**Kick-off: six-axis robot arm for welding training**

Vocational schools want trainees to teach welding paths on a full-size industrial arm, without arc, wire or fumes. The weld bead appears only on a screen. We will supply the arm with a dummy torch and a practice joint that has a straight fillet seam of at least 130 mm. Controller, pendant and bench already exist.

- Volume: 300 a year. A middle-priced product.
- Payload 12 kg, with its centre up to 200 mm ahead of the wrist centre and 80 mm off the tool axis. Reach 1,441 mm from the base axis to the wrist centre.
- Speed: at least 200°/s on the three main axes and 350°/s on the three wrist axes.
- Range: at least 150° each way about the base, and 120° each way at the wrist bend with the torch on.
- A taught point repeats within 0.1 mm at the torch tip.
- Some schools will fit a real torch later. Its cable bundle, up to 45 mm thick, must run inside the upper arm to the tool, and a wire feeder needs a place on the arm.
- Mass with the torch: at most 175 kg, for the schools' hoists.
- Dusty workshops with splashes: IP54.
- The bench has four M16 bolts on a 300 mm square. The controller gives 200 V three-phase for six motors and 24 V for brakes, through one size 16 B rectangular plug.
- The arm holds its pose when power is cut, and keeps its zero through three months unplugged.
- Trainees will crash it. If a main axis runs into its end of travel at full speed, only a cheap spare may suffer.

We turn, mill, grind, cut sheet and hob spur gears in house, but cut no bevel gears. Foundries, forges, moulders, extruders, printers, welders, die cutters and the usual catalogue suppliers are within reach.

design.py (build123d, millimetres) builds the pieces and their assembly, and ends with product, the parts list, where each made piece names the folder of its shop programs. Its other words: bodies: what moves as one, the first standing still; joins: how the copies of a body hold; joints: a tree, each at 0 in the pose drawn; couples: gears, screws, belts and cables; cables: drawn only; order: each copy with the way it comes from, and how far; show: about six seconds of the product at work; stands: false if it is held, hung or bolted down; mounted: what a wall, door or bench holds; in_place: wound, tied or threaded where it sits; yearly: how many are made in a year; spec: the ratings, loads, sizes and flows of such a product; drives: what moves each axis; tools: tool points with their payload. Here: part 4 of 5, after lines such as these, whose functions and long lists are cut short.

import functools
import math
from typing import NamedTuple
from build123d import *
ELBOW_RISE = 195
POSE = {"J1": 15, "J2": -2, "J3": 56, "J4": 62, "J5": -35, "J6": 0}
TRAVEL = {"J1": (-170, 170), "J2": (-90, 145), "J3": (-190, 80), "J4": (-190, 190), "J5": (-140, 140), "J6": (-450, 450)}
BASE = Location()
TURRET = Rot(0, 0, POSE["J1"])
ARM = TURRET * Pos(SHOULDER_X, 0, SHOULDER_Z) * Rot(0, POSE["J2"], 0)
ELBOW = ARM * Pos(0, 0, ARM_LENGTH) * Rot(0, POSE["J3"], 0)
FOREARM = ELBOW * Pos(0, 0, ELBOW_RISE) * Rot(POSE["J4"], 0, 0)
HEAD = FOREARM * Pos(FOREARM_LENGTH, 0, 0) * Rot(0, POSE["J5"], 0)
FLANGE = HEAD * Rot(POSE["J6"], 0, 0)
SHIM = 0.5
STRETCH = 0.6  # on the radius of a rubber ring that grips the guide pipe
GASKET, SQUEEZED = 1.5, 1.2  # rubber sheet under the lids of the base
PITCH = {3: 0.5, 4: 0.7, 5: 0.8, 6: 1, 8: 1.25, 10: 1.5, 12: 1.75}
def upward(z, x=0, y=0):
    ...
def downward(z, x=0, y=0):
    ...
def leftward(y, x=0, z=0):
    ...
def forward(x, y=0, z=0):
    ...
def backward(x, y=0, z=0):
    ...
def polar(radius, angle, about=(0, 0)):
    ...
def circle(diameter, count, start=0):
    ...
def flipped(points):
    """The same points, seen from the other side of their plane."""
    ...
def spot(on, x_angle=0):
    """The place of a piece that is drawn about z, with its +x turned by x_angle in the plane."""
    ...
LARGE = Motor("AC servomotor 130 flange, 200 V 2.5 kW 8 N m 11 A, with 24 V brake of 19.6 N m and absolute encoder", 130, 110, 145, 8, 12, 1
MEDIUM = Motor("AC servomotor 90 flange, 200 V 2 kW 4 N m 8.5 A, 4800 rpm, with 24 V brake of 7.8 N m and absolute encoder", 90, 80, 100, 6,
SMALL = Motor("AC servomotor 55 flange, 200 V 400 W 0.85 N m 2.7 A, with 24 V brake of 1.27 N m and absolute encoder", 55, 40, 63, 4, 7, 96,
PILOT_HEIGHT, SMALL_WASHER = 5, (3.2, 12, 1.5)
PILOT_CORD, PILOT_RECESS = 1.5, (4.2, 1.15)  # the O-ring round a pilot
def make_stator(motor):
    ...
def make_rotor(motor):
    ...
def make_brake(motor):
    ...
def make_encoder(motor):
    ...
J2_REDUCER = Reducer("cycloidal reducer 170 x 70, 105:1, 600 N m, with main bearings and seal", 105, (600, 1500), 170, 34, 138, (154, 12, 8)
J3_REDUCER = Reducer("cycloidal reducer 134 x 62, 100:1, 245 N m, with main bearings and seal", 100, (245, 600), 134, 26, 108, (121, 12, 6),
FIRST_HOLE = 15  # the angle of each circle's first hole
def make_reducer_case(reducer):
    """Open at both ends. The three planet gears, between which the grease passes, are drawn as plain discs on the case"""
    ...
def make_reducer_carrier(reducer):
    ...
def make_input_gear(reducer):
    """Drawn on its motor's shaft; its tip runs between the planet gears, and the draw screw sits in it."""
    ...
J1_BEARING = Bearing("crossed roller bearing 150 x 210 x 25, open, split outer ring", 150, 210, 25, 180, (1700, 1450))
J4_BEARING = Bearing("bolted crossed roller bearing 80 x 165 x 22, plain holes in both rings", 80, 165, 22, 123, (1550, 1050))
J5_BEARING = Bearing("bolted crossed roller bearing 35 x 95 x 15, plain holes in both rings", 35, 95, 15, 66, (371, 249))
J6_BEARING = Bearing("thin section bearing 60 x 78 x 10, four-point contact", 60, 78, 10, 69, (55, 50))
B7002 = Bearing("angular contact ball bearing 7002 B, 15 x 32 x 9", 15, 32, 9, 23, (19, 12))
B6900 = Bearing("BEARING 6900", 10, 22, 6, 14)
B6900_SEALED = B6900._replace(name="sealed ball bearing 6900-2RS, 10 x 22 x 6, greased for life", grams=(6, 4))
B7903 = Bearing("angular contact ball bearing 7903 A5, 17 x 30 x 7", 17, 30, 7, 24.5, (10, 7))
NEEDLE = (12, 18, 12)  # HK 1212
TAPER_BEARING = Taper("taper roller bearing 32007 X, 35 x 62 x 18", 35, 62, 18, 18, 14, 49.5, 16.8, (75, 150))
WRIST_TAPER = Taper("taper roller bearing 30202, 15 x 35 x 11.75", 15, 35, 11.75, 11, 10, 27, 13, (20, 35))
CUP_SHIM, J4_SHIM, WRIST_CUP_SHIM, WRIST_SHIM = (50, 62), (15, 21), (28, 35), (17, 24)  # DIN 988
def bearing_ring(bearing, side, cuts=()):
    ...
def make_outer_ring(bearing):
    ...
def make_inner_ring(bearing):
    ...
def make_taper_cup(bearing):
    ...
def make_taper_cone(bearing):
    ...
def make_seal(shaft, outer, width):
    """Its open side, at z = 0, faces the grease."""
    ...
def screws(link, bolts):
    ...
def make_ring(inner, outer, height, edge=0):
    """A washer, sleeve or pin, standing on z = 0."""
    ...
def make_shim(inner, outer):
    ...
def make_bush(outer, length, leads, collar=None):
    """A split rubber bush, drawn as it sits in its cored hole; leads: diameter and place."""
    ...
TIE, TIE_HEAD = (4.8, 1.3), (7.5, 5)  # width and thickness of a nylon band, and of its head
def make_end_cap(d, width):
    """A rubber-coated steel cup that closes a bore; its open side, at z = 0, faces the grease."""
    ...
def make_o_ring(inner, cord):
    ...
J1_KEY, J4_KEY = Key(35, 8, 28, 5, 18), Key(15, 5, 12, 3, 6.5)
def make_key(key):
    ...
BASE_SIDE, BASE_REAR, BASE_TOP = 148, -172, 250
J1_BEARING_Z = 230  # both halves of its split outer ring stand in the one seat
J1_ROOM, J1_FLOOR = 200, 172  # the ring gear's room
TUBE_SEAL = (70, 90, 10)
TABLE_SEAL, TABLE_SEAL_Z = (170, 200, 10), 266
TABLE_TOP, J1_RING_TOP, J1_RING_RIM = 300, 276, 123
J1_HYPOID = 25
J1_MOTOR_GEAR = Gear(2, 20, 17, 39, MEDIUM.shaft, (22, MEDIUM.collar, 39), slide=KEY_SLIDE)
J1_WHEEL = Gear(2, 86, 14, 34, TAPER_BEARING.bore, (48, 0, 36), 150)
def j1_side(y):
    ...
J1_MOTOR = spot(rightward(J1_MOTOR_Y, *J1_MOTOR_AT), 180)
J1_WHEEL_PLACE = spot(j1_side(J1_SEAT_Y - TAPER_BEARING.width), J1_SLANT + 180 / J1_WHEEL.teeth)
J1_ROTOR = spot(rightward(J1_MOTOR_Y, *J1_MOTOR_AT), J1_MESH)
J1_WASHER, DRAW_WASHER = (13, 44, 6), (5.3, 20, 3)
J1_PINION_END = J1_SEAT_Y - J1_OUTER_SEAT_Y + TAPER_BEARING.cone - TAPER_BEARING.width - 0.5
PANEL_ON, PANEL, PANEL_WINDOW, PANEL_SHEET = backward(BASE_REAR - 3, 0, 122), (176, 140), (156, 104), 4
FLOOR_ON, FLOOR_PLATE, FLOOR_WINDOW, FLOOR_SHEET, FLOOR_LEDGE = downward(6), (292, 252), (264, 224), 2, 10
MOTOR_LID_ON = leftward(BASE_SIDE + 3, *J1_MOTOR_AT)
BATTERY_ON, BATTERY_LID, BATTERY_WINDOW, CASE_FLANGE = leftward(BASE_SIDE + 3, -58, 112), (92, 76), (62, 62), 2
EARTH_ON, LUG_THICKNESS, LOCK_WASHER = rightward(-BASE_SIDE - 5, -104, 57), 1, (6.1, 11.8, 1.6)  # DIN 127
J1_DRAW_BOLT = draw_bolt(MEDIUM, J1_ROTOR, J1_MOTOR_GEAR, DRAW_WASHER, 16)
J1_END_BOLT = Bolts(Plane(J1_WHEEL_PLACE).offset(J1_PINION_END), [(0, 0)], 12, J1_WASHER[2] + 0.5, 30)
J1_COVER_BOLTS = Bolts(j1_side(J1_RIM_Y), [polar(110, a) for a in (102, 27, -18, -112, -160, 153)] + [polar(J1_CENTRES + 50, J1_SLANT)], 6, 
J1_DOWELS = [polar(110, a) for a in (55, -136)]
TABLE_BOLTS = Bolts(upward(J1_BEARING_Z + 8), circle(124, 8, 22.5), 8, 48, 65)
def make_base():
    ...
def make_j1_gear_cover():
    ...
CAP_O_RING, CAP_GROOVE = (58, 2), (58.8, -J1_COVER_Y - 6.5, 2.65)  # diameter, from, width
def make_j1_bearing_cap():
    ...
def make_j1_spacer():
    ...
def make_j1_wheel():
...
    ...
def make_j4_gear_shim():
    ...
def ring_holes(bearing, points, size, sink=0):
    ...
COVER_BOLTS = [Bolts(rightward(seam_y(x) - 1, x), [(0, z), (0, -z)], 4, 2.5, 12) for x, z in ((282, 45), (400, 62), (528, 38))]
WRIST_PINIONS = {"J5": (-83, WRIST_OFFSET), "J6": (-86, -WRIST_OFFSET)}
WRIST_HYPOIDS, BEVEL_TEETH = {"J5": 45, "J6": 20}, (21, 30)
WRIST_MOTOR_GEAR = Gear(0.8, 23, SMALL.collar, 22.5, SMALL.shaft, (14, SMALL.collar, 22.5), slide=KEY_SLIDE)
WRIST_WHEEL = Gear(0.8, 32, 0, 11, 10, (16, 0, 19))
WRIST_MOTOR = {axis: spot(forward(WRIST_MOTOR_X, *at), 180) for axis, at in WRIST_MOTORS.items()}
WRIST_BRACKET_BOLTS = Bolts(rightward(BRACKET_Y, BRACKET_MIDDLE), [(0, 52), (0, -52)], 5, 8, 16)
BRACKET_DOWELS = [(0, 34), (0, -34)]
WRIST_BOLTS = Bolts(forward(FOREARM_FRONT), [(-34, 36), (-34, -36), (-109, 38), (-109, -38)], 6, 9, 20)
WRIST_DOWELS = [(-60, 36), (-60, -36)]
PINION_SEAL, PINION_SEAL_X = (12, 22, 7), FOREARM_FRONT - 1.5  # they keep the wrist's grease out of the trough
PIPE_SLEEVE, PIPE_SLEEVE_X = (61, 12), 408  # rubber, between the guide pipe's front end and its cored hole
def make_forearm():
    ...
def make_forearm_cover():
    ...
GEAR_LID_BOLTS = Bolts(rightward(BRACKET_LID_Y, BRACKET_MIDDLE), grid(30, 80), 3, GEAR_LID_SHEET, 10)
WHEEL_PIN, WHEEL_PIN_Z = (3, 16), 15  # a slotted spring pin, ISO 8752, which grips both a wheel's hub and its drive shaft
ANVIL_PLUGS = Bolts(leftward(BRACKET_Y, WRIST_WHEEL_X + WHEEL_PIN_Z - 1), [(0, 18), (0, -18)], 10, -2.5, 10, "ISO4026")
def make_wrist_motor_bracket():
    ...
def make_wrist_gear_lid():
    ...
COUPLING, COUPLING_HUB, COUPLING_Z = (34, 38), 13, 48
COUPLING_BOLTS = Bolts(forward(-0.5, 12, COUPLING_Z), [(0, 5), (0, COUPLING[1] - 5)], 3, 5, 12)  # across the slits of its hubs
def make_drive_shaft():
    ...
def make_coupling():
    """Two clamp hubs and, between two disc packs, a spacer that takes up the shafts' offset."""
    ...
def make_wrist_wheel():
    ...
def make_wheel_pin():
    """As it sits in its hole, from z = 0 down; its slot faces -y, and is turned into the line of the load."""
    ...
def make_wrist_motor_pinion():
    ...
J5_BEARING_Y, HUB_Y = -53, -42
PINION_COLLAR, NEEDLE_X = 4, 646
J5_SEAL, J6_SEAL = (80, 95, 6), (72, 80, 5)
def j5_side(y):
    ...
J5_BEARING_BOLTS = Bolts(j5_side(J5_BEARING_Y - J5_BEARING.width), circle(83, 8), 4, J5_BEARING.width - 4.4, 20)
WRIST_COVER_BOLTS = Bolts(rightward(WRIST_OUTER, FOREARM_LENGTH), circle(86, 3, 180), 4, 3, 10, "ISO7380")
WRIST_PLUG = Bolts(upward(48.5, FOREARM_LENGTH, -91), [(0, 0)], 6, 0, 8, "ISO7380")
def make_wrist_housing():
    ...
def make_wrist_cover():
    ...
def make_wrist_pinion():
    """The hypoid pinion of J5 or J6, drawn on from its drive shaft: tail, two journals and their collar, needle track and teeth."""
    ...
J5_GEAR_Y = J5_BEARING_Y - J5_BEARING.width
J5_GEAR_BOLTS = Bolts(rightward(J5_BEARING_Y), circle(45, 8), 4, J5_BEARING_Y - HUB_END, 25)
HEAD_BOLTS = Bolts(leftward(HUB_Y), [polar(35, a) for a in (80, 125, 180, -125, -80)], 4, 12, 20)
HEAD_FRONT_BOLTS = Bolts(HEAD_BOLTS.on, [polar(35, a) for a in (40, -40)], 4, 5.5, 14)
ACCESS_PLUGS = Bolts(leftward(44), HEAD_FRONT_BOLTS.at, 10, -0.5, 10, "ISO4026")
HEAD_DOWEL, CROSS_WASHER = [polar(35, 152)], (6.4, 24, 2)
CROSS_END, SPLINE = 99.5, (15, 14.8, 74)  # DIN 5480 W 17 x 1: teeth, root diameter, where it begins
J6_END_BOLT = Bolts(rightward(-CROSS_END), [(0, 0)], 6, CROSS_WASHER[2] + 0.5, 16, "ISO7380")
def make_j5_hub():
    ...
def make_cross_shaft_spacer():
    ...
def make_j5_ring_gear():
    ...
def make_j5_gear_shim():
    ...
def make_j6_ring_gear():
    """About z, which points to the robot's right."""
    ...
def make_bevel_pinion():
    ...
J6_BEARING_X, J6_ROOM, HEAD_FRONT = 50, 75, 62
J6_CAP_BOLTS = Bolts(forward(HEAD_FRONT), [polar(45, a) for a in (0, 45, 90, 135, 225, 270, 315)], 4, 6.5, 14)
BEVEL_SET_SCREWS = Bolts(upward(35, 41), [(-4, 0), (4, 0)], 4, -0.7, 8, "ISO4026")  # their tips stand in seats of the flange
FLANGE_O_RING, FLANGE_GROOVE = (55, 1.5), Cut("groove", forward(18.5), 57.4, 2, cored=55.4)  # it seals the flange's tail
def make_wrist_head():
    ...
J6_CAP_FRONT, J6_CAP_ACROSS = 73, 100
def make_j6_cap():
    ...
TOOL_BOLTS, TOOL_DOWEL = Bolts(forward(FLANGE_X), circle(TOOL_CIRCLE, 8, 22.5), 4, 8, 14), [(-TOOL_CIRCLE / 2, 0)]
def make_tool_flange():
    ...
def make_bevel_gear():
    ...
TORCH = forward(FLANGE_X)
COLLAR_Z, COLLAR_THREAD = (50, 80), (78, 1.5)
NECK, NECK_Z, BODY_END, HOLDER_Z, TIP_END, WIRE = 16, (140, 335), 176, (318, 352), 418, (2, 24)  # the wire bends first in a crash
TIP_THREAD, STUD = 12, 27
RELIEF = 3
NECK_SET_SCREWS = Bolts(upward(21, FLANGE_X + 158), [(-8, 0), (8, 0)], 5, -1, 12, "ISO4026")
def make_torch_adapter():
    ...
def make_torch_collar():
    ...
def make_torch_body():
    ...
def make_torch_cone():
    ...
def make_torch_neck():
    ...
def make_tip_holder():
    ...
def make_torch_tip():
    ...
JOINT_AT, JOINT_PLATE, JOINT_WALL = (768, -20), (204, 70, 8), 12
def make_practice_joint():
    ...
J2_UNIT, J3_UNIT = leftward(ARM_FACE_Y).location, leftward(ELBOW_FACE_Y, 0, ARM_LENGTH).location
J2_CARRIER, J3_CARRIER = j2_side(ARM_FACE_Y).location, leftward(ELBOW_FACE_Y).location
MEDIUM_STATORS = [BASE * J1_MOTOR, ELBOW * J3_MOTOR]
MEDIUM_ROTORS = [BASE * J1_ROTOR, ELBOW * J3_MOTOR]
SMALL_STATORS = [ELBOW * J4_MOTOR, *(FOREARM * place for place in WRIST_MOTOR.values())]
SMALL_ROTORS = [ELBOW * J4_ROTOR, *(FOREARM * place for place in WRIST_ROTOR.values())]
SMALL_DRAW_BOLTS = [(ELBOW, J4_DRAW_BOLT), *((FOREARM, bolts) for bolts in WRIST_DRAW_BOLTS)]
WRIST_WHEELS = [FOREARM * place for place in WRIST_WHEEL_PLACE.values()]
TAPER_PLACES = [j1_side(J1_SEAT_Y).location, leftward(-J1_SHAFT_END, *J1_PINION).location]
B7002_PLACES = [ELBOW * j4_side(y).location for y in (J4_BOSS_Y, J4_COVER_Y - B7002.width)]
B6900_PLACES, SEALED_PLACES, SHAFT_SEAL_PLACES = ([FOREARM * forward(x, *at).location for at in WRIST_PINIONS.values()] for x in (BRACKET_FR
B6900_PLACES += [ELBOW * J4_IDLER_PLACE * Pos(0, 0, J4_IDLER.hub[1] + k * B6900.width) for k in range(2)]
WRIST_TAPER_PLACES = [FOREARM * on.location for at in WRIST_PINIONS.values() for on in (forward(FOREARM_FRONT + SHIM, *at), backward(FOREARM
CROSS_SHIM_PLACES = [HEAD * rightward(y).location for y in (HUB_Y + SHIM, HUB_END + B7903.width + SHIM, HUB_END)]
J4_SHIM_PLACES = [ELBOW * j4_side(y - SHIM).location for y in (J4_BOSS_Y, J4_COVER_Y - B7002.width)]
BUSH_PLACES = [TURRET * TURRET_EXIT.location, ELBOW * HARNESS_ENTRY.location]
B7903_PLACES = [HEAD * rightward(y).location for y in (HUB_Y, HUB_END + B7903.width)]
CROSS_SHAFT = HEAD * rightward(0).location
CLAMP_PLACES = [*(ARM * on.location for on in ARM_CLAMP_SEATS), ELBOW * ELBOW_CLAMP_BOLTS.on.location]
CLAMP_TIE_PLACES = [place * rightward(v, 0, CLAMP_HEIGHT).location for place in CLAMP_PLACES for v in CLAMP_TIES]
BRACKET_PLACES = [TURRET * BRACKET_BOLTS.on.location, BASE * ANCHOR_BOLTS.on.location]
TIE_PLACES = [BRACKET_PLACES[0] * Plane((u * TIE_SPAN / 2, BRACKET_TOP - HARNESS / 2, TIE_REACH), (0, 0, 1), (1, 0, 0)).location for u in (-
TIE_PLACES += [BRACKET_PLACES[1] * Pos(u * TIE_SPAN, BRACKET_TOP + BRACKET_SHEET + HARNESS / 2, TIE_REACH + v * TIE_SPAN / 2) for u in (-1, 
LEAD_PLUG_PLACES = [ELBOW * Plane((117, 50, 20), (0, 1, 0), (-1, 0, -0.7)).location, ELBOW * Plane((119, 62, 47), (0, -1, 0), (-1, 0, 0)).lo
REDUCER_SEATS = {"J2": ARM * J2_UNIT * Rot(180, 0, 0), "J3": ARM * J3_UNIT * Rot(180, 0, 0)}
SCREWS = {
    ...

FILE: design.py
    "Elbow lid screw": [(ELBOW, ELBOW_LID_BOLTS)],
    "Idler screw": [(ELBOW, IDLER_BOLT)],
    "Forearm screw": [(FOREARM, FOREARM_BOLTS)],
    "Forearm cover screw": [(FOREARM, bolts) for bolts in COVER_BOLTS],
    "Motor bracket screw": [(FOREARM, WRIST_BRACKET_BOLTS)],
    "Gear lid screw": [(FOREARM, GEAR_LID_BOLTS)],
    "Coupling screw": [(place, COUPLING_BOLTS) for place in WRIST_WHEELS],
    "Wrist screw": [(FOREARM, WRIST_BOLTS)],
    "J5 bearing screw": [(FOREARM, J5_BEARING_BOLTS)],
    "Wrist cover screw": [(FOREARM, WRIST_COVER_BOLTS)],
    "Wrist grease plug": [(FOREARM, WRIST_PLUG)],
    "J5 gear screw": [(HEAD, J5_GEAR_BOLTS)],
    "Head screw": [(HEAD, HEAD_BOLTS)],
    "Head front screw": [(HEAD, HEAD_FRONT_BOLTS)],
    "Access plug": [(HEAD, ACCESS_PLUGS), (FOREARM, ANVIL_PLUGS)],
    "Cross shaft screw": [(HEAD, J6_END_BOLT)],
    "J6 cap screw": [(HEAD, J6_CAP_BOLTS)],
    "Bevel set screw": [(FLANGE, BEVEL_SET_SCREWS)],
    "Tool screw": [(FLANGE, TOOL_BOLTS)],
    "Neck set screw": [(FLANGE, NECK_SET_SCREWS)],
}


def fitted(name):
    return [screw for link, bolts in SCREWS[name] for screw in screws(link, bolts)]


def copies(piece, places):
    return [place * piece for place in places]


def on_face(link, on, points, height):
    return [link * on.location * Pos(u, v, height) for u, v in points]


def squeezed_on(on):
    return on.offset((SQUEEZED - GASKET) / 2).location


def pilot_o_ring(pilot):
    return Pos(0, 0, PILOT_RECESS[1] / 2) * make_o_ring(pilot, PILOT_CORD)


def under_head(link, bolts, thickness):
    return link * bolts.on.location * Pos(0, 0, bolts.grip - thickness)


if __name__ == "__main__":
    assembly = Compound(children=[
        BASE * make_base(),  # Base-1
        BASE * make_j1_gear_cover(),  # J1 gear cover-1
        BASE * make_j1_bearing_cap(),  # J1 bearing cap-1
        j1_side(-CAP_GROOVE[1] - CAP_GROOVE[2] / 2).location * make_o_ring(*CAP_O_RING),  # J1 cap O-ring-1
        J1_WHEEL_PLACE * make_j1_hypoid_pinion(),  # J1 hypoid pinion-1
        J1_WHEEL_PLACE * J1_KEY.seat.location * make_key(J1_KEY),  # J1 key-1
        J1_WHEEL_PLACE * make_j1_wheel(),  # J1 wheel-1
        BASE * make_j1_spacer(),  # J1 spacer-1
        *copies(make_taper_cup(TAPER_BEARING), TAPER_PLACES),  # Taper bearing cup
        *copies(make_taper_cone(TAPER_BEARING), TAPER_PLACES),  # Taper bearing cone
        *copies(make_shim(*CUP_SHIM), [place * Pos(0, 0, -SHIM) for place in TAPER_PLACES]),  # Cup shim
        under_head(BASE, J1_END_BOLT, J1_WASHER[2]) * make_ring(*J1_WASHER),  # J1 pinion washer-1
        J1_ROTOR * make_j1_motor_pinion(),  # J1 motor pinion-1
        under_head(BASE, J1_DRAW_BOLT, DRAW_WASHER[2]) * make_ring(*DRAW_WASHER),  # J1 draw washer-1
        *copies(make_stator(MEDIUM), MEDIUM_STATORS),  # Motor 90 stator
        *copies(make_rotor(MEDIUM), MEDIUM_ROTORS),  # Motor 90 rotor
        *copies(make_brake(MEDIUM), MEDIUM_STATORS),  # Motor 90 brake
        *copies(make_encoder(MEDIUM), MEDIUM_STATORS),  # Motor 90 encoder
        *copies(pilot_o_ring(MEDIUM.pilot), MEDIUM_STATORS),  # Motor 90 O-ring
        *copies(make_ring(0, 6, 16, 0.6), on_face(BASE, J1_COVER_BOLTS.on, J1_DOWELS, -9) + on_face(FOREARM, WRIST_BOLTS.on, WRIST_DOWELS, -9)),  # Dowel
        downward(J1_FLOOR).location * make_seal(*TUBE_SEAL),  # J1 tube seal-1
        Pos(0, 0, J1_BEARING_Z) * make_outer_ring(J1_BEARING),  # J1 bearing outer ring-1
        TURRET * Pos(0, 0, J1_BEARING_Z) * make_inner_ring(J1_BEARING),  # J1 bearing inner ring-1
        BASE * make_j1_bearing_ring(),  # J1 bearing ring-1
        BASE * make_j1_stop_block(),  # J1 stop block-1
        Pos(0, 0, (BASE_TOP + RING_RECESS[1]) / 2) * make_o_ring(*RING_O_RING),  # J1 ring O-ring-1
        BASE * make_floor_plate(),  # Floor plate-1
        squeezed_on(FLOOR_ON) * make_floor_gasket(),  # Floor gasket-1
        squeezed_on(PANEL_ON) * make_panel_gasket(),  # Panel gasket-1
        squeezed_on(PLUG_BOLTS.on) * gasket(SOCKET_GASKET),  # Socket gasket-1
        squeezed_on(MOTOR_LID_ON) * make_motor_lid_gasket(),  # Motor lid gasket-1
        *copies(make_battery_gasket(), [squeezed_on(BATTERY_ON), squeezed_on(CASE_ON.offset(CASE_FLANGE))]),  # Battery gasket
        Pos(0, 0, TABLE_SEAL_Z) * make_seal(*TABLE_SEAL),  # J1 seal-1
        BASE * make_connector_panel(),  # Connector panel-1
        PLUG_ON.location * make_socket(),  # Robot socket-1
        PLUG_ON.location * make_plug(),  # Robot plug-1
        *copies(make_ring(3, 4.2, STANDOFF), on_face(BASE, BOARD_ON, BOARD_HOLES, -PANEL_SHEET)),  # Board standoff
        BOARD_BOLTS.on.location * make_battery_board(),  # Battery board-1
        BASE * make_motor_lid(),  # Motor lid-1
        BASE * make_battery_case(),  # Battery case-1
        *copies(make_ring(0, *CELL, 1), on_face(BASE, CASE_ON, CELLS, -CELL[1])),  # Cell
        BASE * make_contact_cap(),  # Contact cap-1
        BASE * make_battery_lid(),  # Battery lid-1
        EARTH_ON.location * make_earth_lug(),  # Earth lug-1
        EARTH_ON.offset(LUG_THICKNESS).location * make_ring(*LOCK_WASHER),  # Earth washer-1
        TURRET * make_j1_gear_shim(),  # J1 gear shim-1
        TURRET * make_j1_ring_gear(),  # J1 ring gear-1
        TURRET * make_j1_table(),  # J1 table-1
        TURRET * make_j1_stop_dog(),  # J1 stop dog-1
        TURRET * make_j1_cable_tube(),  # J1 cable tube-1
        *copies(make_ring(0, 8, 20, 0.8), on_face(TURRET, TURRET_BOLTS.on, TURRET_DOWEL, -10)),  # Turret dowel
        upward(TABLE_TOP).location * pilot_o_ring(TURRET_PILOT),  # Turret O-ring-1
        TURRET * make_turret(),  # Turret-1
        TURRET * spot(EYE_ON, 60) * make_eye_bolt(),  # Eye bolt-1
        *copies(make_cable_bracket(), BRACKET_PLACES),  # Cable bracket
        *copies(make_bracket_tie(), TIE_PLACES),  # Cable tie
        *copies(make_cable_clamp(), CLAMP_PLACES),  # Cable clamp
        *copies(make_clamp_tie(), CLAMP_TIE_PLACES),  # Clamp tie
        *copies(make_bush(*HARNESS_BUSH, [(HARNESS, (0, 0))], BUSH_COLLAR), BUSH_PLACES),  # Harness bush
        TURRET * J2_LEAD_ON.location * make_bush(*J2_BUSH, J2_LEADS),  # J2 lead bush-1
        TURRET * J2_MOTOR * make_stator(LARGE),  # Motor 130 stator-1
        TURRET * J2_MOTOR * make_rotor(LARGE),  # Motor 130 rotor-1
        TURRET * J2_MOTOR * make_brake(LARGE),  # Motor 130 brake-1
        TURRET * J2_MOTOR * make_encoder(LARGE),  # Motor 130 encoder-1
        TURRET * J2_MOTOR * pilot_o_ring(LARGE.pilot),  # Motor 130 O-ring-1
        TURRET * J2_MOTOR * make_input_gear(J2_REDUCER),  # J2 input gear-1
        TURRET * J2_CARRIER * make_reducer_carrier(J2_REDUCER),  # J2 reducer carrier-1
        TURRET * make_j2_carrier_ring(),  # J2 carrier ring-1
        ARM * J2_UNIT * make_reducer_case(J2_REDUCER),  # J2 reducer case-1
        ARM * make_lower_arm(),  # Lower arm-1
        ARM * make_j2_stop_block(),  # J2 stop block-1
        *copies(make_stop_cup(), [ARM * bolts.on.location for bolts in CUP_BOLTS]),  # Stop cup
        ARM * J3_PIN_ON.offset(-J3_PIN_SUNK).location * make_ring(0, *STOP_PIN, 1),  # J3 stop pin-1
        REDUCER_SEATS["J2"] * pilot_o_ring(J2_REDUCER.spigot),  # J2 reducer O-ring-1
        REDUCER_SEATS["J3"] * pilot_o_ring(J3_REDUCER.spigot),  # J3 reducer O-ring-1
        REDUCER_SEATS["J2"] * Pos(0, 0, END_CAP_DEPTH) * make_end_cap(*END_CAPS["J2"]),  # J2 end cap-1
        REDUCER_SEATS["J3"] * Pos(0, 0, END_CAP_DEPTH) * make_end_cap(*END_CAPS["J3"]),  # J3 end cap-1
        ARM * J3_UNIT * make_reducer_case(J3_REDUCER),  # J3 reducer case-1
        ELBOW * J3_CARRIER * make_reducer_carrier(J3_REDUCER),  # J3 reducer carrier-1
        ELBOW * J3_MOTOR * make_input_gear(J3_REDUCER),  # J3 input gear-1
        ELBOW * make_elbow_casing(),  # Elbow casing-1
        ELBOW * make_chamber_lid(),  # Chamber lid-1
        ELBOW * make_chamber_gasket(),  # Chamber gasket-1
        ELBOW * make_j3_carrier_ring(),  # J3 carrier ring-1
        ELBOW * make_elbow_lid(),  # Elbow lid-1
        ELBOW * squeezed_on(ELBOW_LID_ON) * make_elbow_lid_gasket(),  # Elbow lid gasket-1
        ELBOW * J3_LEAD_ON.location * make_bush(*J3_BUSH, J3_LEADS, (42, 3)),  # J3 lead bush-1
        ELBOW * CHAMBER_WAY.location * make_bush(*J2_BUSH, [(WRIST_LEAD, (0, 0))]),  # Wrist lead bush-1
        *copies(make_lead_plug(), LEAD_PLUG_PLACES),  # Lead plug
        *copies(make_lead_plug(), [place * Rot(0, 180, 0) for place in LEAD_PLUG_PLACES]),  # Lead socket
        ELBOW * make_j4_motor_sleeve(),  # J4 motor sleeve-1
        ELBOW * make_j4_gear_case(),  # J4 gear case-1
        ELBOW * make_j4_gear_cover(),  # J4 gear cover-1
        *copies(make_stator(SMALL), SMALL_STATORS),  # Motor 55 stator
        *copies(make_rotor(SMALL), SMALL_ROTORS),  # Motor 55 rotor
        *copies(make_brake(SMALL), SMALL_STATORS),  # Motor 55 brake
        *copies(make_encoder(SMALL), SMALL_STATORS),  # Motor 55 encoder
        *copies(pilot_o_ring(SMALL.pilot), SMALL_STATORS),  # Motor 55 O-ring
        *copies(make_ring(*SMALL_WASHER), [under_head(link, bolts, SMALL_WASHER[2]) for link, bolts in SMALL_DRAW_BOLTS]),  # Pinion draw washer
        ELBOW * J4_ROTOR * make_j4_motor_pinion(),  # J4 motor pinion-1
        ELBOW * J4_WHEEL_PLACE * make_j4_wheel(),  # J4 wheel-1
        ELBOW * J4_IDLER_PLACE * make_j4_idler(),  # J4 idler-1
        ELBOW * J4_IDLER_PLACE * make_j4_idler_pin(),  # J4 idler pin-1
        under_head(ELBOW, IDLER_BOLT, IDLER_WASHER[2]) * make_ring(*IDLER_WASHER),  # Idler washer-1
        ELBOW * make_j4_spacer(),  # J4 spacer-1
        ELBOW * J4_WHEEL_PLACE * make_j4_hypoid_pinion(),  # J4 hypoid pinion-1
        ELBOW * J4_WHEEL_PLACE * J4_KEY.seat.location * make_key(J4_KEY),  # J4 key-1
        under_head(ELBOW, J4_END_BOLT, J4_WASHER[2]) * make_ring(*J4_WASHER),  # J4 pinion washer-1
        *copies(make_shim(*J4_SHIM), J4_SHIM_PLACES),  # J4 pinion shim
        *copies(make_outer_ring(B7002), B7002_PLACES),  # 7002 outer ring
        *copies(make_inner_ring(B7002), B7002_PLACES),  # 7002 inner ring
        ELBOW * backward(DIVIDER_X[0] + DIVIDER_SEAL[2], 0, ELBOW_RISE).location * make_seal(*DIVIDER_SEAL),  # J4 chamber seal-1
        ELBOW * j4_axis(J4_BEARING_X).location * bearing_ring(J4_BEARING, 1, ring_holes(J4_BEARING, J4_RING_BOLTS.at, 5)),  # J4 bearing outer ring-1
        FOREARM * forward(J4_BEARING_X).location * bearing_ring(J4_BEARING, -1, ring_holes(J4_BEARING, FOREARM_BOLTS.at, 5)),  # J4 bearing inner ring-1
        ELBOW * make_j4_seal_ring(),  # J4 seal ring-1
        ELBOW * j4_axis(J4_FRONT + 1.5).location * make_seal(*J4_SEAL),  # J4 seal-1
        FOREARM * make_j4_ring_gear(),  # J4 ring gear-1
        FOREARM * make_j4_gear_shim(),  # J4 gear shim-1
        FOREARM * make_j4_spindle(),  # J4 spindle-1
        FOREARM * make_guide_pipe(),  # Guide pipe-1
        FOREARM * make_v_ring(),  # Pipe seal-1
        FOREARM * forward(PIPE_TIE_X).location * make_pipe_tie(),  # Pipe tie-1
        FOREARM * forward(PIPE_SLEEVE_X).location * make_bush(*PIPE_SLEEVE, [(PIPE[1] - 2 * STRETCH, (0, 0))]),  # Pipe sleeve-1
        FOREARM * make_forearm(),  # Forearm-1
        FOREARM * make_forearm_cover(),  # Forearm cover-1
        FOREARM * make_wrist_motor_bracket(),  # Wrist motor bracket-1

        FOREARM * make_wrist_gear_lid(),  # Wrist gear lid-1
        *copies(make_wrist_motor_pinion(), SMALL_ROTORS[1:]),  # Wrist motor pinion
        *copies(make_wrist_wheel(), WRIST_WHEELS),  # Wrist wheel
        *copies(make_wheel_pin(), [place * spot(forward(WHEEL_PIN[1] / 2, 0, WHEEL_PIN_Z), 90) for place in WRIST_WHEELS]),  # Wheel pin
        *copies(make_drive_shaft(), WRIST_WHEELS),  # Drive shaft
        *copies(make_coupling(), WRIST_WHEELS),  # Coupling
        *copies(make_outer_ring(B6900), B6900_PLACES),  # 6900 outer ring
        *copies(make_inner_ring(B6900), B6900_PLACES),  # 6900 inner ring
        *copies(make_outer_ring(B6900_SEALED), SEALED_PLACES),  # Sealed 6900 outer ring
        *copies(make_inner_ring(B6900_SEALED), SEALED_PLACES),  # Sealed 6900 inner ring
        *copies(make_seal(*PINION_SEAL), SHAFT_SEAL_PLACES),  # Drive shaft seal
        *copies(make_taper_cup(WRIST_TAPER), WRIST_TAPER_PLACES),  # 30202 cup
        *copies(make_taper_cone(WRIST_TAPER), WRIST_TAPER_PLACES),  # 30202 cone
        *copies(make_shim(*WRIST_CUP_SHIM), [place * Pos(0, 0, -SHIM) for place in WRIST_TAPER_PLACES]),  # Wrist cup shim
        *copies(make_ring(*NEEDLE), on_face(FOREARM, forward(NEEDLE_X), WRIST_PINIONS.values(), 0)),  # Needle bearing
        *copies(make_shim(*WRIST_SHIM), CROSS_SHIM_PLACES),  # Wrist shim
        *copies(make_seal(*PINION_SEAL), on_face(FOREARM, backward(PINION_SEAL_X), flipped(WRIST_PINIONS.values()), 0)),  # Pinion seal
        WRIST_WHEELS[0] * make_wrist_pinion(),  # J5 hypoid pinion-1
        WRIST_WHEELS[1] * make_wrist_pinion(),  # J6 hypoid pinion-1
        FOREARM * make_wrist_housing(),  # Wrist housing-1
        FOREARM * make_wrist_cover(),  # Wrist cover-1
        FOREARM * j5_side(J5_GEAR_Y).location * bearing_ring(J5_BEARING, 1, ring_holes(J5_BEARING, J5_BEARING_BOLTS.at, 4, 4.4)),  # J5 bearing outer ring-1
        HEAD * leftward(J5_GEAR_Y).location * bearing_ring(J5_BEARING, -1, ring_holes(J5_BEARING, J5_GEAR_BOLTS.at, 4)),  # J5 bearing inner ring-1
        FOREARM * j5_side(J5_BEARING_Y + 1.4).location * make_seal(*J5_SEAL),  # J5 seal-1
        HEAD * make_j5_hub(),  # J5 hub-1
        HEAD * make_j5_ring_gear(),  # J5 ring gear-1
        HEAD * make_j5_gear_shim(),  # J5 gear shim-1
        *copies(make_ring(0, 4, 12, 0.4), on_face(HEAD, HEAD_BOLTS.on, HEAD_DOWEL, -6)),  # Head dowel
        *copies(make_ring(0, 4, 12, 0.4), on_face(FOREARM, WRIST_BRACKET_BOLTS.on, BRACKET_DOWELS, -6)),  # Bracket dowel
        *copies(make_ring(0, 4, 12, 0.4), on_face(FLANGE, TOOL_BOLTS.on, TOOL_DOWEL, -6)),  # Tool dowel
        *copies(make_outer_ring(B7903), B7903_PLACES),  # 7903 outer ring
        *copies(make_inner_ring(B7903), B7903_PLACES),  # 7903 inner ring
        CROSS_SHAFT * make_bevel_pinion(),  # J6 bevel pinion-1
        HEAD * make_cross_shaft_spacer(),  # Cross shaft spacer-1
        CROSS_SHAFT * make_j6_ring_gear(),  # J6 ring gear-1
        under_head(HEAD, J6_END_BOLT, CROSS_WASHER[2]) * make_ring(*CROSS_WASHER),  # Cross shaft washer-1
        HEAD * make_wrist_head(),  # Wrist head-1
        HEAD * FLANGE_GROOVE.on.offset(-FLANGE_GROOVE.depth / 2).location * make_o_ring(*FLANGE_O_RING),  # Flange O-ring-1
        HEAD * make_j6_cap(),  # J6 cap-1
        HEAD * forward(J6_CAP_FRONT - J6_SEAL[2]).location * make_seal(*J6_SEAL),  # J6 seal-1
        HEAD * forward(J6_BEARING_X).location * make_outer_ring(J6_BEARING),  # J6 bearing outer ring-1
        FLANGE * forward(J6_BEARING_X).location * make_inner_ring(J6_BEARING),  # J6 bearing inner ring-1
        FLANGE * make_bevel_gear(),  # J6 bevel gear-1
        FLANGE * make_tool_flange(),  # Tool flange-1
        FLANGE * make_torch_adapter(),  # Torch adapter-1
        FLANGE * make_torch_collar(),  # Torch collar-1
        FLANGE * make_torch_body(),  # Torch body-1
        FLANGE * make_torch_cone(),  # Torch cone-1
        FLANGE * make_torch_neck(),  # Torch neck-1
        FLANGE * make_tip_holder(),  # Tip holder-1
        FLANGE * make_torch_tip(),  # Torch tip-1
        FLANGE * TORCH.offset(TIP_END - WIRE[1] / 2).location * make_ring(0, *WIRE, 0.15),  # Wire pin-1
        Pos(*JOINT_AT) * make_practice_joint(),  # Practice joint-1
        *fitted("Motor 90 screw"),  # Motor 90 screw
        *fitted("Motor 130 screw"),  # Motor 130 screw
        *fitted("Motor 55 screw"),  # Motor 55 screw
        *fitted("J1 draw screw"),  # J1 draw screw
        *fitted("J1 pinion screw"),  # J1 pinion screw
        *fitted("J1 cover screw"),  # J1 cover screw
        *fitted("J1 cap screw"),  # J1 cap screw
        *fitted("J1 ring screw"),  # J1 ring screw
        *fitted("Table screw"),  # Table screw
        *fitted("Panel screw"),  # Panel screw
        *fitted("Floor screw"),  # Floor screw
        *fitted("Socket screw"),  # Socket screw
        *fitted("Board screw"),  # Board screw
        *fitted("Motor lid screw"),  # Motor lid screw
        *fitted("Battery lid screw"),  # Battery lid screw
        *fitted("Earth screw"),  # Earth screw
        *fitted("Grease plug"),  # Grease plug
        *fitted("Outlet plug"),  # Outlet plug
        *fitted("Turret screw"),  # Turret screw
        *fitted("J2 case screw"),  # J2 case screw
        *fitted("J2 carrier screw"),  # J2 carrier screw
        *fitted("Input gear screw"),  # Input gear screw
        *fitted("Stop screw"),  # Stop screw
        *fitted("Bracket screw"),  # Bracket screw
        *fitted("Clamp screw"),  # Clamp screw
        *fitted("J3 case screw"),  # J3 case screw
        *fitted("J3 carrier screw"),  # J3 carrier screw
        *fitted("J4 pinion screw"),  # J4 pinion screw
        *fitted("J4 case screw"),  # J4 case screw
        *fitted("J4 lobe screw"),  # J4 lobe screw
        *fitted("J4 ring screw"),  # J4 ring screw
        *fitted("Chamber lid screw"),  # Chamber lid screw
        *fitted("Forearm screw"),  # Forearm screw
        *fitted("Forearm cover screw"),  # Forearm cover screw
        *fitted("Motor bracket screw"),  # Motor bracket screw
        *fitted("Gear lid screw"),  # Gear lid screw
        *fitted("Coupling screw"),  # Coupling screw
        *fitted("Pinion draw screw"),  # Pinion draw screw
        *fitted("Battery case screw"),  # Battery case screw
        *fitted("Anchor screw"),  # Anchor screw
        *fitted("J1 stop screw"),  # J1 stop screw
        *fitted("Blanking screw"),  # Blanking screw
        *fitted("Cup screw"),  # Cup screw
        *fitted("Elbow lid screw"),  # Elbow lid screw
        *fitted("Idler screw"),  # Idler screw
        *fitted("Wrist screw"),  # Wrist screw
        *fitted("J5 bearing screw"),  # J5 bearing screw
        *fitted("Wrist cover screw"),  # Wrist cover screw
        *fitted("Wrist grease plug"),  # Wrist grease plug
        *fitted("J5 gear screw"),  # J5 gear screw
        *fitted("Head screw"),  # Head screw
        *fitted("Head front screw"),  # Head front screw
        *fitted("Access plug"),  # Access plug
        *fitted("Cross shaft screw"),  # Cross shaft screw
        *fitted("J6 cap screw"),  # J6 cap screw
        *fitted("Bevel set screw"),  # Bevel set screw
        *fitted("Tool screw"),  # Tool screw
        *fitted("Neck set screw"),  # Neck set screw
    ])

# ================================================================ product
YELLOW, BLACK = "#e8c400 paint", "black paint"
IRON, CASTING, ALUMINIUM, STEEL, GEAR_STEEL, SHEET_STEEL = "cast iron", "aluminium A356", "aluminium 6061-T6", "steel C45", "alloy steel 42CrMo4", "steel DC01"  # the foundry heat-treats the A356 to T6
NITRILE = ("rubber", "black rubber")
MADE = {
    "Base": (IRON, BLACK), "J1 gear cover": (CASTING, BLACK), "J1 bearing cap": (ALUMINIUM, BLACK), "J1 wheel": (GEAR_STEEL, "steel"), "J1 spacer": (STEEL, "steel"),
    "J1 motor pinion": (GEAR_STEEL, "steel"), "J1 bearing ring": (STEEL, BLACK), "J1 table": (STEEL, BLACK), "J1 cable tube": (STEEL, "blackened steel"),
    "Connector panel": (SHEET_STEEL, BLACK), "Motor lid": (SHEET_STEEL, BLACK), "Battery lid": (SHEET_STEEL, BLACK), "Battery board": ("FR4", "green plastic"),
    "Turret": (CASTING, YELLOW), "Cable bracket": (SHEET_STEEL, BLACK), "Cable clamp": ("PA6", "black plastic"), "Lower arm": (CASTING, YELLOW),
    "Elbow casing": (CASTING, YELLOW), "Chamber lid": (SHEET_STEEL, BLACK), "J4 gear case": (CASTING, BLACK), "J4 gear cover": (CASTING, YELLOW),
    "J4 motor pinion": (GEAR_STEEL, "steel"), "J4 wheel": (GEAR_STEEL, "steel"), "J4 seal ring": (STEEL, BLACK), "J4 spindle": (STEEL, "blackened steel"), "Guide pipe": (ALUMINIUM, "aluminium"),
    "Forearm": (CASTING, YELLOW), "Forearm cover": ("ABS", "#e8c400 plastic"), "Wrist motor bracket": (ALUMINIUM, "aluminium"), "Wrist motor pinion": (GEAR_STEEL, "steel"),
    "Wrist wheel": (GEAR_STEEL, "steel"), "Drive shaft": (STEEL, "steel"), "Wrist housing": (CASTING, BLACK), "Wrist cover": (ALUMINIUM, BLACK), "J5 hub": (STEEL, "blackened steel"),
    "Wrist head": (CASTING, BLACK), "J6 cap": (ALUMINIUM, BLACK), "Tool flange": (STEEL, "blackened steel"),
    "Torch adapter": (ALUMINIUM, BLACK), "Torch collar": (ALUMINIUM, "aluminium"), "Torch body": (ALUMINIUM, BLACK), "Torch cone": ("stainless steel 304", "stainless steel"),
    "Torch neck": ("stainless steel 304", "stainless steel"), "Tip holder": ("brass C360", "brass"), "Torch tip": ("acetal (POM)", "#c0281e plastic"), "Practice joint": ("PETG", "#1f8fc4 plastic"),
    "J4 spacer": (STEEL, "steel"), "Cross shaft spacer": (STEEL, "steel"), "J2 stop block": (GEAR_STEEL, "blackened steel"), "Floor plate": (SHEET_STEEL, BLACK),
    "J1 gear shim": (SHEET_STEEL, "steel"), "J4 gear shim": (SHEET_STEEL, "steel"), "J5 gear shim": (SHEET_STEEL, "steel"),
    "Panel gasket": NITRILE, "Motor lid gasket": NITRILE, "Battery gasket": NITRILE, "Floor gasket": NITRILE,
    "J1 stop dog": (GEAR_STEEL, "blackened steel"), "J2 carrier ring": (STEEL, "steel"), "J3 carrier ring": (STEEL, "steel"), "J4 idler": (GEAR_STEEL, "steel"), "J4 idler pin": (STEEL, "steel"),
    "Elbow lid": (SHEET_STEEL, BLACK), "Elbow lid gasket": NITRILE, "Chamber gasket": NITRILE, "J4 motor sleeve": (ALUMINIUM, BLACK), "Wrist gear lid": (SHEET_STEEL, "zinc steel"),
    "J1 stop block": (GEAR_STEEL, "blackened steel"), "Stop cup": ("aluminium 6063-T6", BLACK),
}


def thread(size, on, depth, at=(0, 0), male=False, pitch=None):
    start, end = (list(on.from_local_coords((*at, z))) for z in (0, -depth))
    return {"male": male, "d": size, "pitch": pitch or PITCH[size], "from": start, "to": end}


def bought(name, grams, finish="steel", material="case-hardening steel 16MnCr5", threads=()):
    return {"bought": name, "grams": grams, "finish": finish, "material": material, **({"threads": list(threads)} if threads else {})}


def o_ring(size):
    return {"bought": "ORING {}x{}".format(*size)}


def steel_ring(name, size, finish="steel"):
    inner, outer, height = size
    return bought(name.format(*size), round(0.0062 * (outer ** 2 - inner ** 2) * height, 1), finish, STEEL)


def motor_pieces(motor):
    draw = [thread(motor.draw[0], upward(motor.reach), motor.draw[1])]
    parts = (("stator", BLACK, "electrical steel M400-50A", ()), ("rotor", "steel", STEEL, draw), ("brake", "blackened steel", STEEL, ()), ("encoder", "#c8202c plastic", "PBT-GF30", ()))
    return {**{f"Motor {motor.flange} {part}": bought(motor.name, grams, *more) for (part, *more), grams in zip(parts, motor.grams)},
            f"Motor {motor.flange} O-ring": o_ring((motor.pilot, PILOT_CORD))}


def reducer_pieces(axis, reducer):
    across, count, size = reducer.carrier_holes
    taps = [thread(size, upward(reducer.height), 2 * size, at) for at in circle(across, count, FIRST_HOLE)]
    return {f"{axis} reducer case": bought(reducer.name, reducer.grams[0], "blackened steel"), f"{axis} reducer carrier": bought(reducer.name, reducer.grams[1], threads=taps),
            f"{axis} input gear": bought(reducer.name, reducer.grams[2]), f"{axis} reducer O-ring": o_ring((reducer.spigot, PILOT_CORD)),
            f"{axis} end cap": bought("sealing end cap {} x {}, steel coated with nbr".format(*END_CAPS[axis]), round(END_CAPS[axis][0] ** 2 / 130), "black rubber", "rubber NBR")}


def bearing_pieces(bearing, outer, inner, finish="ground steel"):
    if not bearing.grams:
        return {outer: {"bought": bearing.name}, inner: {"bought": bearing.name}}
    return {name: bought(bearing.name, grams, finish, "bearing steel 100Cr6") for name, grams in zip((outer, inner), bearing.grams)}


def hypoid(axis, ratio, ring):
    return f"hypoid reducer set {ratio}:1, ring {ring}, lapped pair for {axis}"


def lip_seal(size):
    return bought("rotary shaft seal {} x {} x {}, type A, nbr".format(*size), round(size[0] * size[2] / 22), "black rubber", "rubber NBR")


BEVEL_SET = "spiral bevel reducer set {}:{}, hollow wheel, lapped pair".format(*BEVEL_TEETH)  # bought like the hypoid sets
PLUG_NAME = "rectangular connector size 16 B, latched, five clip-in modules of 28 x 15 with 24 power contacts 500 V 16 A and 25 signal contacts"
BOUGHT = {
    **motor_pieces(LARGE), **motor_pieces(MEDIUM), **motor_pieces(SMALL), **reducer_pieces("J2", J2_REDUCER), **reducer_pieces("J3", J3_REDUCER),
    **bearing_pieces(J1_BEARING, "J1 bearing outer ring", "J1 bearing inner ring"), **bearing_pieces(TAPER_BEARING, "Taper bearing cup", "Taper bearing cone"),
    **bearing_pieces(J4_BEARING, "J4 bearing outer ring", "J4 bearing inner ring", "blackened steel"), **bearing_pieces(J5_BEARING, "J5 bearing outer ring", "J5 bearing inner ring"),
    **bearing_pieces(J6_BEARING, "J6 bearing outer ring", "J6 bearing inner ring"), **bearing_pieces(B7002, "7002 outer ring", "7002 inner ring"),
    **bearing_pieces(B6900, "6900 outer ring", "6900 inner ring"), **bearing_pieces(WRIST_TAPER, "30202 cup", "30202 cone"), **bearing_pieces(B7903, "7903 outer ring", "7903 inner ring"),
    **bearing_pieces(B6900_SEALED, "Sealed 6900 outer ring", "Sealed 6900 inner ring"),
    "Needle bearing": bought("drawn cup needle roller bearing HK1212, {} x {} x {}".format(*NEEDLE), 9, "steel", "bearing steel 100Cr6"),
    "Coupling": bought("backlash-free double disc coupling {} x {}, clamp hubs, bores 10 and 12, 5 N m rated and 10 peak".format(*COUPLING), 70, "aluminium", ALUMINIUM,
                       [thread(3, COUPLING_BOLTS.on, 7.5, at) for at in COUPLING_BOLTS.at]),
    "J1 hypoid pinion": bought(hypoid("J1", J1_HYPOID, 192), 1060, threads=[thread(J1_END_BOLT.size, upward(J1_PINION_END), 28)]),
    "J1 ring gear": bought(hypoid("J1", J1_HYPOID, 192), 3000, threads=[thread(8, TABLE_BOLTS.on, 20, at) for at in TABLE_BOLTS.at]),
    "J4 hypoid pinion": bought(hypoid("J4", J4_HYPOID, 132), 130, threads=[thread(5, upward(J4_WHEEL.hub[2] - 0.5), 14)]), "J4 ring gear": bought(hypoid("J4", J4_HYPOID, 132), 1200),
    "J5 hypoid pinion": bought(hypoid("J5", WRIST_HYPOIDS["J5"], 70), 170), "J5 ring gear": bought(hypoid("J5", WRIST_HYPOIDS["J5"], 70), 140),
    "J6 hypoid pinion": bought(hypoid("J6", WRIST_HYPOIDS["J6"], 70), 170), "J6 ring gear": bought(hypoid("J6", WRIST_HYPOIDS["J6"], 70), 200),
    "J6 bevel pinion": bought(BEVEL_SET, 225, threads=[thread(6, upward(CROSS_END), 16)]),
    "J6 bevel gear": bought(BEVEL_SET, 310, threads=[thread(4, BEVEL_SET_SCREWS.on, 7.5, at) for at in BEVEL_SET_SCREWS.at]),
    "J1 tube seal": lip_seal(TUBE_SEAL), "J1 seal": lip_seal(TABLE_SEAL), "J4 chamber seal": lip_seal(DIVIDER_SEAL), "J4 seal": lip_seal(J4_SEAL), "J5 seal": lip_seal(J5_SEAL), "J6 seal": lip_seal(J6_SEAL),
    "Pinion seal": lip_seal(PINION_SEAL), "Drive shaft seal": lip_seal(PINION_SEAL), "J1 cap O-ring": o_ring(CAP_O_RING), "J1 ring O-ring": o_ring(RING_O_RING), "Flange O-ring": o_ring(FLANGE_O_RING),
    "Turret O-ring": o_ring((TURRET_PILOT, PILOT_CORD)),
    **{name: steel_ring("shaft end washer {} x {} x {}, hardened steel", size)
       for name, size in (("J1 pinion washer", J1_WASHER), ("J1 draw washer", DRAW_WASHER), ("J4 pinion washer", J4_WASHER), ("Cross shaft washer", CROSS_WASHER),
                          ("Pinion draw washer", SMALL_WASHER), ("Idler washer", IDLER_WASHER))},
    **{name: steel_ring("shim ring {} x {} x {}, steel, DIN 988", (*size, SHIM)) for name, size in (("Cup shim", CUP_SHIM), ("J4 pinion shim", J4_SHIM), ("Wrist shim", WRIST_SHIM), ("Wrist cup shim", WRIST_CUP_SHIM))},
    "Earth washer": steel_ring("spring lock washer M6, DIN 127 B, {} x {} x {}", LOCK_WASHER, "zinc steel"),
    **{name: bought(f"split cable bush for a {hole} hole, {leads}", grams, "black rubber", "rubber NBR") for name, hole, leads, grams in (
        ("Harness bush", HARNESS_BUSH[0], "with collar, one cable of 17", 38), ("J2 lead bush", J2_BUSH[0], "cables of 10 and 6", 12), ("J3 lead bush", J3_BUSH[0], "with collar, cables of 7 and 5", 14),
        ("Wrist lead bush", J2_BUSH[0], f"one cable of {WRIST_LEAD}", 12))},
    "Pipe sleeve": bought("rubber sleeve 55 x {} x {}, nbr".format(*PIPE_SLEEVE), 11, "black rubber", "rubber NBR"), "Pipe seal": bought("V-ring seal VA-55, nbr", 4, "black rubber", "rubber NBR"),
    **{name: {**bought(f"cable tie {TIE[0]} x {length}, black", length / 150, "black plastic", "PA6"), "flexible": True} for name, length in (("Cable tie", 120), ("Clamp tie", 160), ("Pipe tie", 250))},
    **{name: bought("in-line connector 28 x 15, keyed and latched, 24 contacts 250 V 10 A", 12, "black plastic", "PBT-GF30") for name in ("Lead plug", "Lead socket")},
    **{name: bought(f"parallel key DIN6885 A {key.width} x {key.height} x {key.length}, steel C45", round(key.width * key.height * key.length / 135, 1), material=STEEL)
       for name, key in (("J1 key", J1_KEY), ("J4 key", J4_KEY))},
    "Dowel": {"bought": "ISO2338 6x16"}, "Turret dowel": {"bought": "ISO2338 8x20"}, "Wire pin": {"bought": "ISO2338 {}x{}".format(*WIRE)},
    "Wheel pin": bought("slotted spring pin ISO 8752 {} x {}, heavy duty, 6.32 kN".format(*WHEEL_PIN), 0.528, "oiled spring steel", "spring steel"),
    **{name: {"bought": "ISO2338 4x12"} for name in ("Head dowel", "Bracket dowel", "Tool dowel")}, "J3 stop pin": {"bought": "ISO2338 {}x{}".format(*STOP_PIN)},
    "Robot socket": bought(PLUG_NAME, 260, "grey paint", "aluminium A380"), "Robot plug": bought(PLUG_NAME, 340, "light grey paint", "aluminium A380"),
    "Socket gasket": bought("flange gasket for a size 16 B bulkhead housing, nbr", 4, "black rubber", "rubber NBR"),
    "Board standoff": {"bought": f"STANDOFF M3x{STANDOFF}"},
    "Battery case": bought("flanged battery case for four C cells, 6 V, with leads", 70, "black plastic", "ABS"), "Cell": bought("alkaline cell LR14 1.5 V", 68, "steel", SHEET_STEEL),
    "Contact cap": bought("contact cap for a case of four C cells, with two sprung bridges", 8, "black plastic", "ABS"),
    "Earth lug": bought("ring terminal M6 for 4 mm2, insulated", 3, "yellow plastic", "copper"),
    "Eye bolt": bought("eye bolt DIN580 M10, 230 kg, steel C15E, zinc-plated", 110, "zinc steel", "mild steel S235", [thread(10, Plane.XY, 17, male=True)]),
    **{name: {"bought": "{0.standard} M{0.size}x{0.length}".format(sets[0][1]), "finish": "blackened steel"} for name, sets in SCREWS.items()},
    "Outlet plug": bought("taper screw plug M6x1, steel, hexagon socket 3", 1, "blackened steel", "mild steel S235", [{**thread(6, Plane.XY, 6, male=True), "taper": "1:16"}]),
}
PLANNED_THREADS = {
    "Torch adapter": [thread(COLLAR_THREAD[0], TORCH.offset(63), 10, male=True, pitch=COLLAR_THREAD[1])],
    "Torch collar": [thread(COLLAR_THREAD[0], TORCH.offset(COLLAR_Z[1]), COLLAR_Z[1] - COLLAR_Z[0], pitch=COLLAR_THREAD[1])],
    "Torch body": [thread(COLLAR_THREAD[0], TORCH.offset(COLLAR_Z[1] - RELIEF), 10, male=True, pitch=COLLAR_THREAD[1])],
    "Tip holder": [thread(TIP_THREAD, TORCH.offset(HOLDER_Z[1] + STUD), STUD - RELIEF, male=True)],
    "Torch tip": [thread(TIP_THREAD, TORCH.offset(HOLDER_Z[1] + STUD + 3), STUD + 3)],
}


def one(*names):
    """Copies by name; a name without a number is that piece's first copy."""
    return [name if name.rpartition("-")[2].isdigit() else f"{name}-1" for name in names]


def many(name, count, first=1):
    return [f"{name}-{k}" for k in range(first, first + count)]


def screw_set(name, index=0):
    counts = [len(bolts.at) for _, bolts in SCREWS[name]]
    return many(name, counts[index], sum(counts[:index]) + 1)


def screws_on(link, turning=("J1 draw screw", "Pinion draw screw", "J1 pinion screw", "Input gear screw", "J4 pinion screw", "Cross shaft screw")):
    return [copy for name, sets in SCREWS.items() if name not in turning for k, (place, _) in enumerate(sets) if place is link for copy in screw_set(name, k)]


def motor_case(motor, k):
    return [f"Motor {motor.flange} {part}-{k}" for part in ("stator", "brake", "encoder")]


def whole_motor(motor, k):
    return [*motor_case(motor, k), f"Motor {motor.flange} rotor-{k}"]


def rings(name, k=1):
    return [f"{name} {ring}-{k}" for ring in (("cup", "cone") if name == "30202" else ("outer ring", "inner ring"))]


def small_rotor(k, pinion):
    return one(f"Motor 55 rotor-{k}", pinion, f"Pinion draw washer-{k}", f"Pinion draw screw-{k}")


def wrist_shaft(k, axis):
    pairs = [copy for name in ("Coupling screw", "30202 cone") for copy in many(name, 2, 2 * k - 1)]
    return one(f"{axis} hypoid pinion", f"Drive shaft-{k}", f"Wrist wheel-{k}", f"Wheel pin-{k}", f"Coupling-{k}", f"6900 inner ring-{k}", f"Sealed 6900 inner ring-{k}") + pairs


def point(link, at=(0, 0, 0)):
    return [round(v, 3) for v in (link * Pos(*at)).position]


def way(link, direction=(0, 0, 1)):
    return [round(v, 6) for v in (link * Pos(*direction)).position - link.position]


X, Y, Z, BACK, RIGHT, DOWN = (1, 0, 0), (0, 1, 0), (0, 0, 1), (-1, 0, 0), (0, -1, 0), (0, 0, -1)


def main_axis(name, on, moves, link, direction):
    return {"name": name, "type": "hinge", "on": on, "moves": moves, "at": point(link), "axis": way(link, direction), "range": [end - POSE[name] for end in TRAVEL[name]]}


def shaft_axis(name, on, place):
    return {"name": name, "type": "hinge", "on": on, "moves": name, "at": point(place), "axis": way(place)}


def unit(follows, drive, ratio, *between):
    return {"follows": follows, "drive": drive, "ratio": ratio, "between": one(*between), "unit": True}


def mesh(follows, drive, pinion, wheel, *between):
    return {"follows": follows, "drive": drive, "ratio": -wheel.teeth / pinion.teeth, "between": one(*between)}


def put(names, link, direction, travel):
    return {"put": [name if name[0] == "@" else one(name)[0] for name in names], "from": way(link, direction), "travel": travel}


def drive_in(name, index=0, travel=0):
    link, bolts = SCREWS[name][index]
    return {"put": screw_set(name, index), "from": way(link, bolts.on.z_dir), "travel": travel or bolts.length + 15}


def group(name, first, *steps):
    return {"group": name, "steps": [{"put": one(*first)}, *steps]}


def tied(*names):
    return [{"put": [name], "in_place": "tied"} for name in names]


def small_motor(name, k, pinion, link, direction):
    steps = (put([part], link, direction, 25) for part in (f"Motor 55 O-ring-{k}", pinion, f"Pinion draw washer-{k}"))
    return group(name, whole_motor(SMALL, k), *steps, drive_in("Pinion draw screw", k - 1))


def cable(d, *stations, finish="black rubber"):
    """Stations (body, link, points ...); a point is x, y, z and, where the cable must lie straight, its heading."""
    spots = [(body, Vector(point(link, at[:3])), at[3:] and Vector(way(link, at[3:]))) for body, link, *points in stations for at in points]
    chords = [(b[1] - a[1]).normalized() for a, b in zip(spots, spots[1:])]
    heads = [head or before + after for (_, _, head), before, after in zip(spots, chords[:1] + chords, chords + chords[-1:])]
    return {"d": d, "finish": finish, "through": [[body, list(at), [round(v, 4) for v in head.normalized()]] for (body, at, _), head in zip(spots, heads)]}


def clamped(body, k, sense=1):
    return body, CLAMP_PLACES[k], *((0, sense * y, CLAMP_HEIGHT, 0, sense, 0) for y in (-18, 18))


def through_bush(body, k, sense=1):
    return body, BUSH_PLACES[k], *((0, 0, z, 0, 0, sense) for z in (-4, HARNESS_BUSH[1] + BUSH_COLLAR[1])[::sense])


def power_socket(motor, place, side=(1, 0, 0)):
    """Where a lead enters the socket from that side of it, in the motor's frame."""
    f = motor.flange
    middle = Vector(f / 2 + (motor.socket / 2 if motor != LARGE else motor.socket - 12), 0, 0.2 * f - motor.length)
    return place, (*(middle + Vector(side[0] * motor.socket / 2, side[1] * 0.15 * f, side[2] * 0.13 * f)), *-Vector(side))


def signal_socket(motor, place, side=(1, 0, 0)):
    f = motor.flange
    middle = Vector(0.48 * f, 0, -motor.length - 0.55 * motor.cap)
    return place, (*(middle + Vector(side[0] * 0.05 * f, side[1] * 0.12 * f, side[2] * 0.35 * motor.cap)), *-Vector(side))


def from_socket(y, z):
    return PLUG_ON.origin.X + SOCKET_DEPTH, PLUG_AT[0] + y, PANEL_ON.origin.Z - PLUG_AT[1] + z, 1, 0, 0


def on_board(pad):
    return "base", BOARD_BOLTS.on.location, (*pad, BOARD_THICKNESS, 0, 0, -1)


J1_RATIO = J1_HYPOID * J1_WHEEL.teeth / J1_MOTOR_GEAR.teeth
J4_RATIO = J4_HYPOID * J4_WHEEL.teeth / J4_MOTOR_GEAR.teeth
J5_RATIO = WRIST_HYPOIDS["J5"] * WRIST_WHEEL.teeth / WRIST_MOTOR_GEAR.teeth
J6_RATIO = WRIST_HYPOIDS["J6"] * WRIST_WHEEL.teeth / WRIST_MOTOR_GEAR.teeth * BEVEL_TEETH[1] / BEVEL_TEETH[0]


def drive(joint, motor, k, ratio, efficiency, torques, speed, **more):
    """torques: what the gearing bears, rated and at its peak; the motor gives its rated torque, and three times that for a moment."""
    rated, peak = (min(round(times * motor.torque * ratio * efficiency), most) for times, most in zip((1, 3), torques))
    return {"joint": joint, "by": [f"Motor {motor.flange} {part}-{k}" for part in ("stator", "rotor")], "rated": rated, "peak": peak, "speed": speed, "brake": True, **more}


def in_ties(body, first, across=(0, 0)):
    """Through that tie and the next."""
    return body, TIE_PLACES[first], *((*across, z, 0, 0, 1) for z in (-5, TIE_SPAN + 5))


def lead_plug(k, end, across=0):
    return "elbow", LEAD_PLUG_PLACES[k], (across, 0, end * LEAD_PLUG[2], 0, 0, 1)


def harness_end(u, v):
    return "elbow", BUSH_PLACES[1], (u, v, -6, u, v, -8)


def clock_spring():
    """The wrist's flat cable, from its bush to its tie on the pipe, and on to the trough: it stands on edge in the chamber, and winds and unwinds through all of J4."""
    x, first, last = CHAMBER_WAY.origin.X - 2, -115, 215 + POSE["J4"] - 3 * 360
    coil = [(74 - 40 * n / 16, first + (last - first) * n / 16) for n in range(17)]
    return cable(FLAT_CABLE[1], ("elbow", ELBOW * CHAMBER_WAY.location, (0, 0, J2_BUSH[1], 0, 0, 1)), ("elbow", ELBOW, (x, 2, 126, 0, -1, 0), *((x, *polar(r, a, (0, ELBOW_RISE))) for r, a in coil[:9])),
                 ("forearm", FOREARM, *((x, *polar(r, a - POSE["J4"])) for r, a in coil[9:]), *((station, -LEAD_RADIUS, 0, 1, 0, 0) for station in (PIPE_TIE_X + 3, 276)), (291, -46, 0, 0, -1, 0)))


def wrist_lead(d, axis, side, socket, *trough):
    return cable(d, ("forearm", FOREARM, *((x, y, z * side, u, v, w * side) for x, y, z, u, v, w in trough)), ("forearm", *socket(SMALL, FOREARM * WRIST_MOTOR[axis], (0, side, 0))))


def u_turn(start, heading, toward, radius):
    """Points of a half circle that begins at start."""
    start, h, n = Vector(start), Vector(heading).normalized(), Vector(toward).normalized()
    return [(*(start + h * (radius * s) + n * (radius * (1 - c))), *(h * c + n * s)) for c, s in (polar(1, angle) for angle in (45, 90, 135, 180))]


POWER_WAY, SIGNAL_WAY = [(291, -46, 3, 0, -1, 0), (288, -86, 2, 0, -1, 0), (309, -107, 2, 1, 0.1, 0)], [(291, -46, 9, 0, -1, 0), (294, -65, 6, 0.3, -1, -0.3), (304, -86, 9, 0.5, -0.7, 1)]

CABLES = [
    # The harness, with the power, brake and encoder cores of J3 to J6. It and the J2 leads are torsion cable for 360 degrees a metre, and hang in a loop between their ties and the J1 tube.
    cable(HARNESS, ("base", BASE, from_socket(-6, -9)), in_ties("base", 2),
          ("base", BASE, (-48, 31, 109, 1, 0.4, -0.8), (46, 0, 25, 0.4, -1, -0.4), (17, -112, 26, -1, -0.8, 0.5), (-58, -110, 80, -0.9, 1, 1), (-55, -27, 131, 0.9, 1, 0.4), (-3, 1, 189, 0.3, 0, 1)),
          ("turret", TURRET, (-12, -6, 280, -0.1, 0.1, 1), (-16, 14, 355, -0.4, 0.2, 1)), through_bush("turret", 0),
          # it stays inboard of the arm's back swing until it is under the hub
          ("turret", TURRET, (-149, -19, 408, -1, -1, -0.5), (-166, -60, 380, 0.1, -1, -0.9), (-135, -95, 340, 0.9, -0.3, -0.5), (-67, -114, 328, 0.9, -0.6, 0)), in_ties("turret", 0),
          ("arm", ARM, (38, -190, -97), (46, -236, -30), (-29, -231, 66), (-86, -214, 144)), clamped("arm", 0), ("arm", ARM, (-119, -214, 370)), clamped("arm", 1),
          ("arm", ARM, (-60, -191, 602), (0, -193, 631)), ("elbow", ELBOW, (58, -171, 35), (121, -83, 45)), clamped("elbow", 2, -1),
          # its return turns in toward the casing early, and so clears the lower arm as far as J3's forward stop
          ("elbow", CLAMP_PLACES[2], *u_turn((0, -18, CLAMP_HEIGHT), (0, -1, 0), (-0.55, 0, 0.835), 55)), ("elbow", ELBOW, (184, -122, 6, -0.7, 1, -0.1)), through_bush("elbow", 1, -1)),
    # J1
    cable(8, ("base", BASE, from_socket(-28, 4), (-90, -8, 146), (-30, -8, 112)), ("base", *power_socket(MEDIUM, J1_MOTOR))),
    cable(6, ("base", BASE, from_socket(8, 8), (-90, 30, 150), (-25, 24, 116)), ("base", *signal_socket(MEDIUM, J1_MOTOR))),
    # J2
    cable(10, ("base", BASE, from_socket(31, -9)), in_ties("base", 4, (-3, 0)), ("base", BASE, (-66, 57, 94, 0.2, 0.1, -1), (-24, 64, 38, 1, 0, -0.2), (40, 52, 80, 0.2, -0.3, 1), (16, 18, 161), (10, 10, 215, 0, 0, 1)),
          ("turret", TURRET, (14, -4, 275, 0, 0, 1), (17, -1, 322, 0.1, 0.5, 1), (19, 38, 346, 0, 1, 0), (19, 84, 346, 0, 1, 0), (26, 126, 346)), ("turret", *power_socket(LARGE, TURRET * J2_MOTOR, (0, -1, 0)))),
    cable(6, ("base", BASE, from_socket(37, -6)), in_ties("base", 4, (5, 0)), ("base", BASE, (-73, 68, 91, 0.1, 0.1, -1), (-39, 83, 24, 1, 0, -0.1), (2, 62, 94, -0.1, -0.4, 1), (-6, 27, 156), (-6, 18, 215, 0, 0, 1)),
          ("turret", TURRET, (2, 16, 275, 0, 0, 1), (5, 12, 326), (9, 38, 352, 0, 1, 0), (9, 84, 352, 0, 1, 0), (8, 140, 368), (26, 180, 384)), ("turret", *signal_socket(LARGE, TURRET * J2_MOTOR, (0, -1, 0)))),
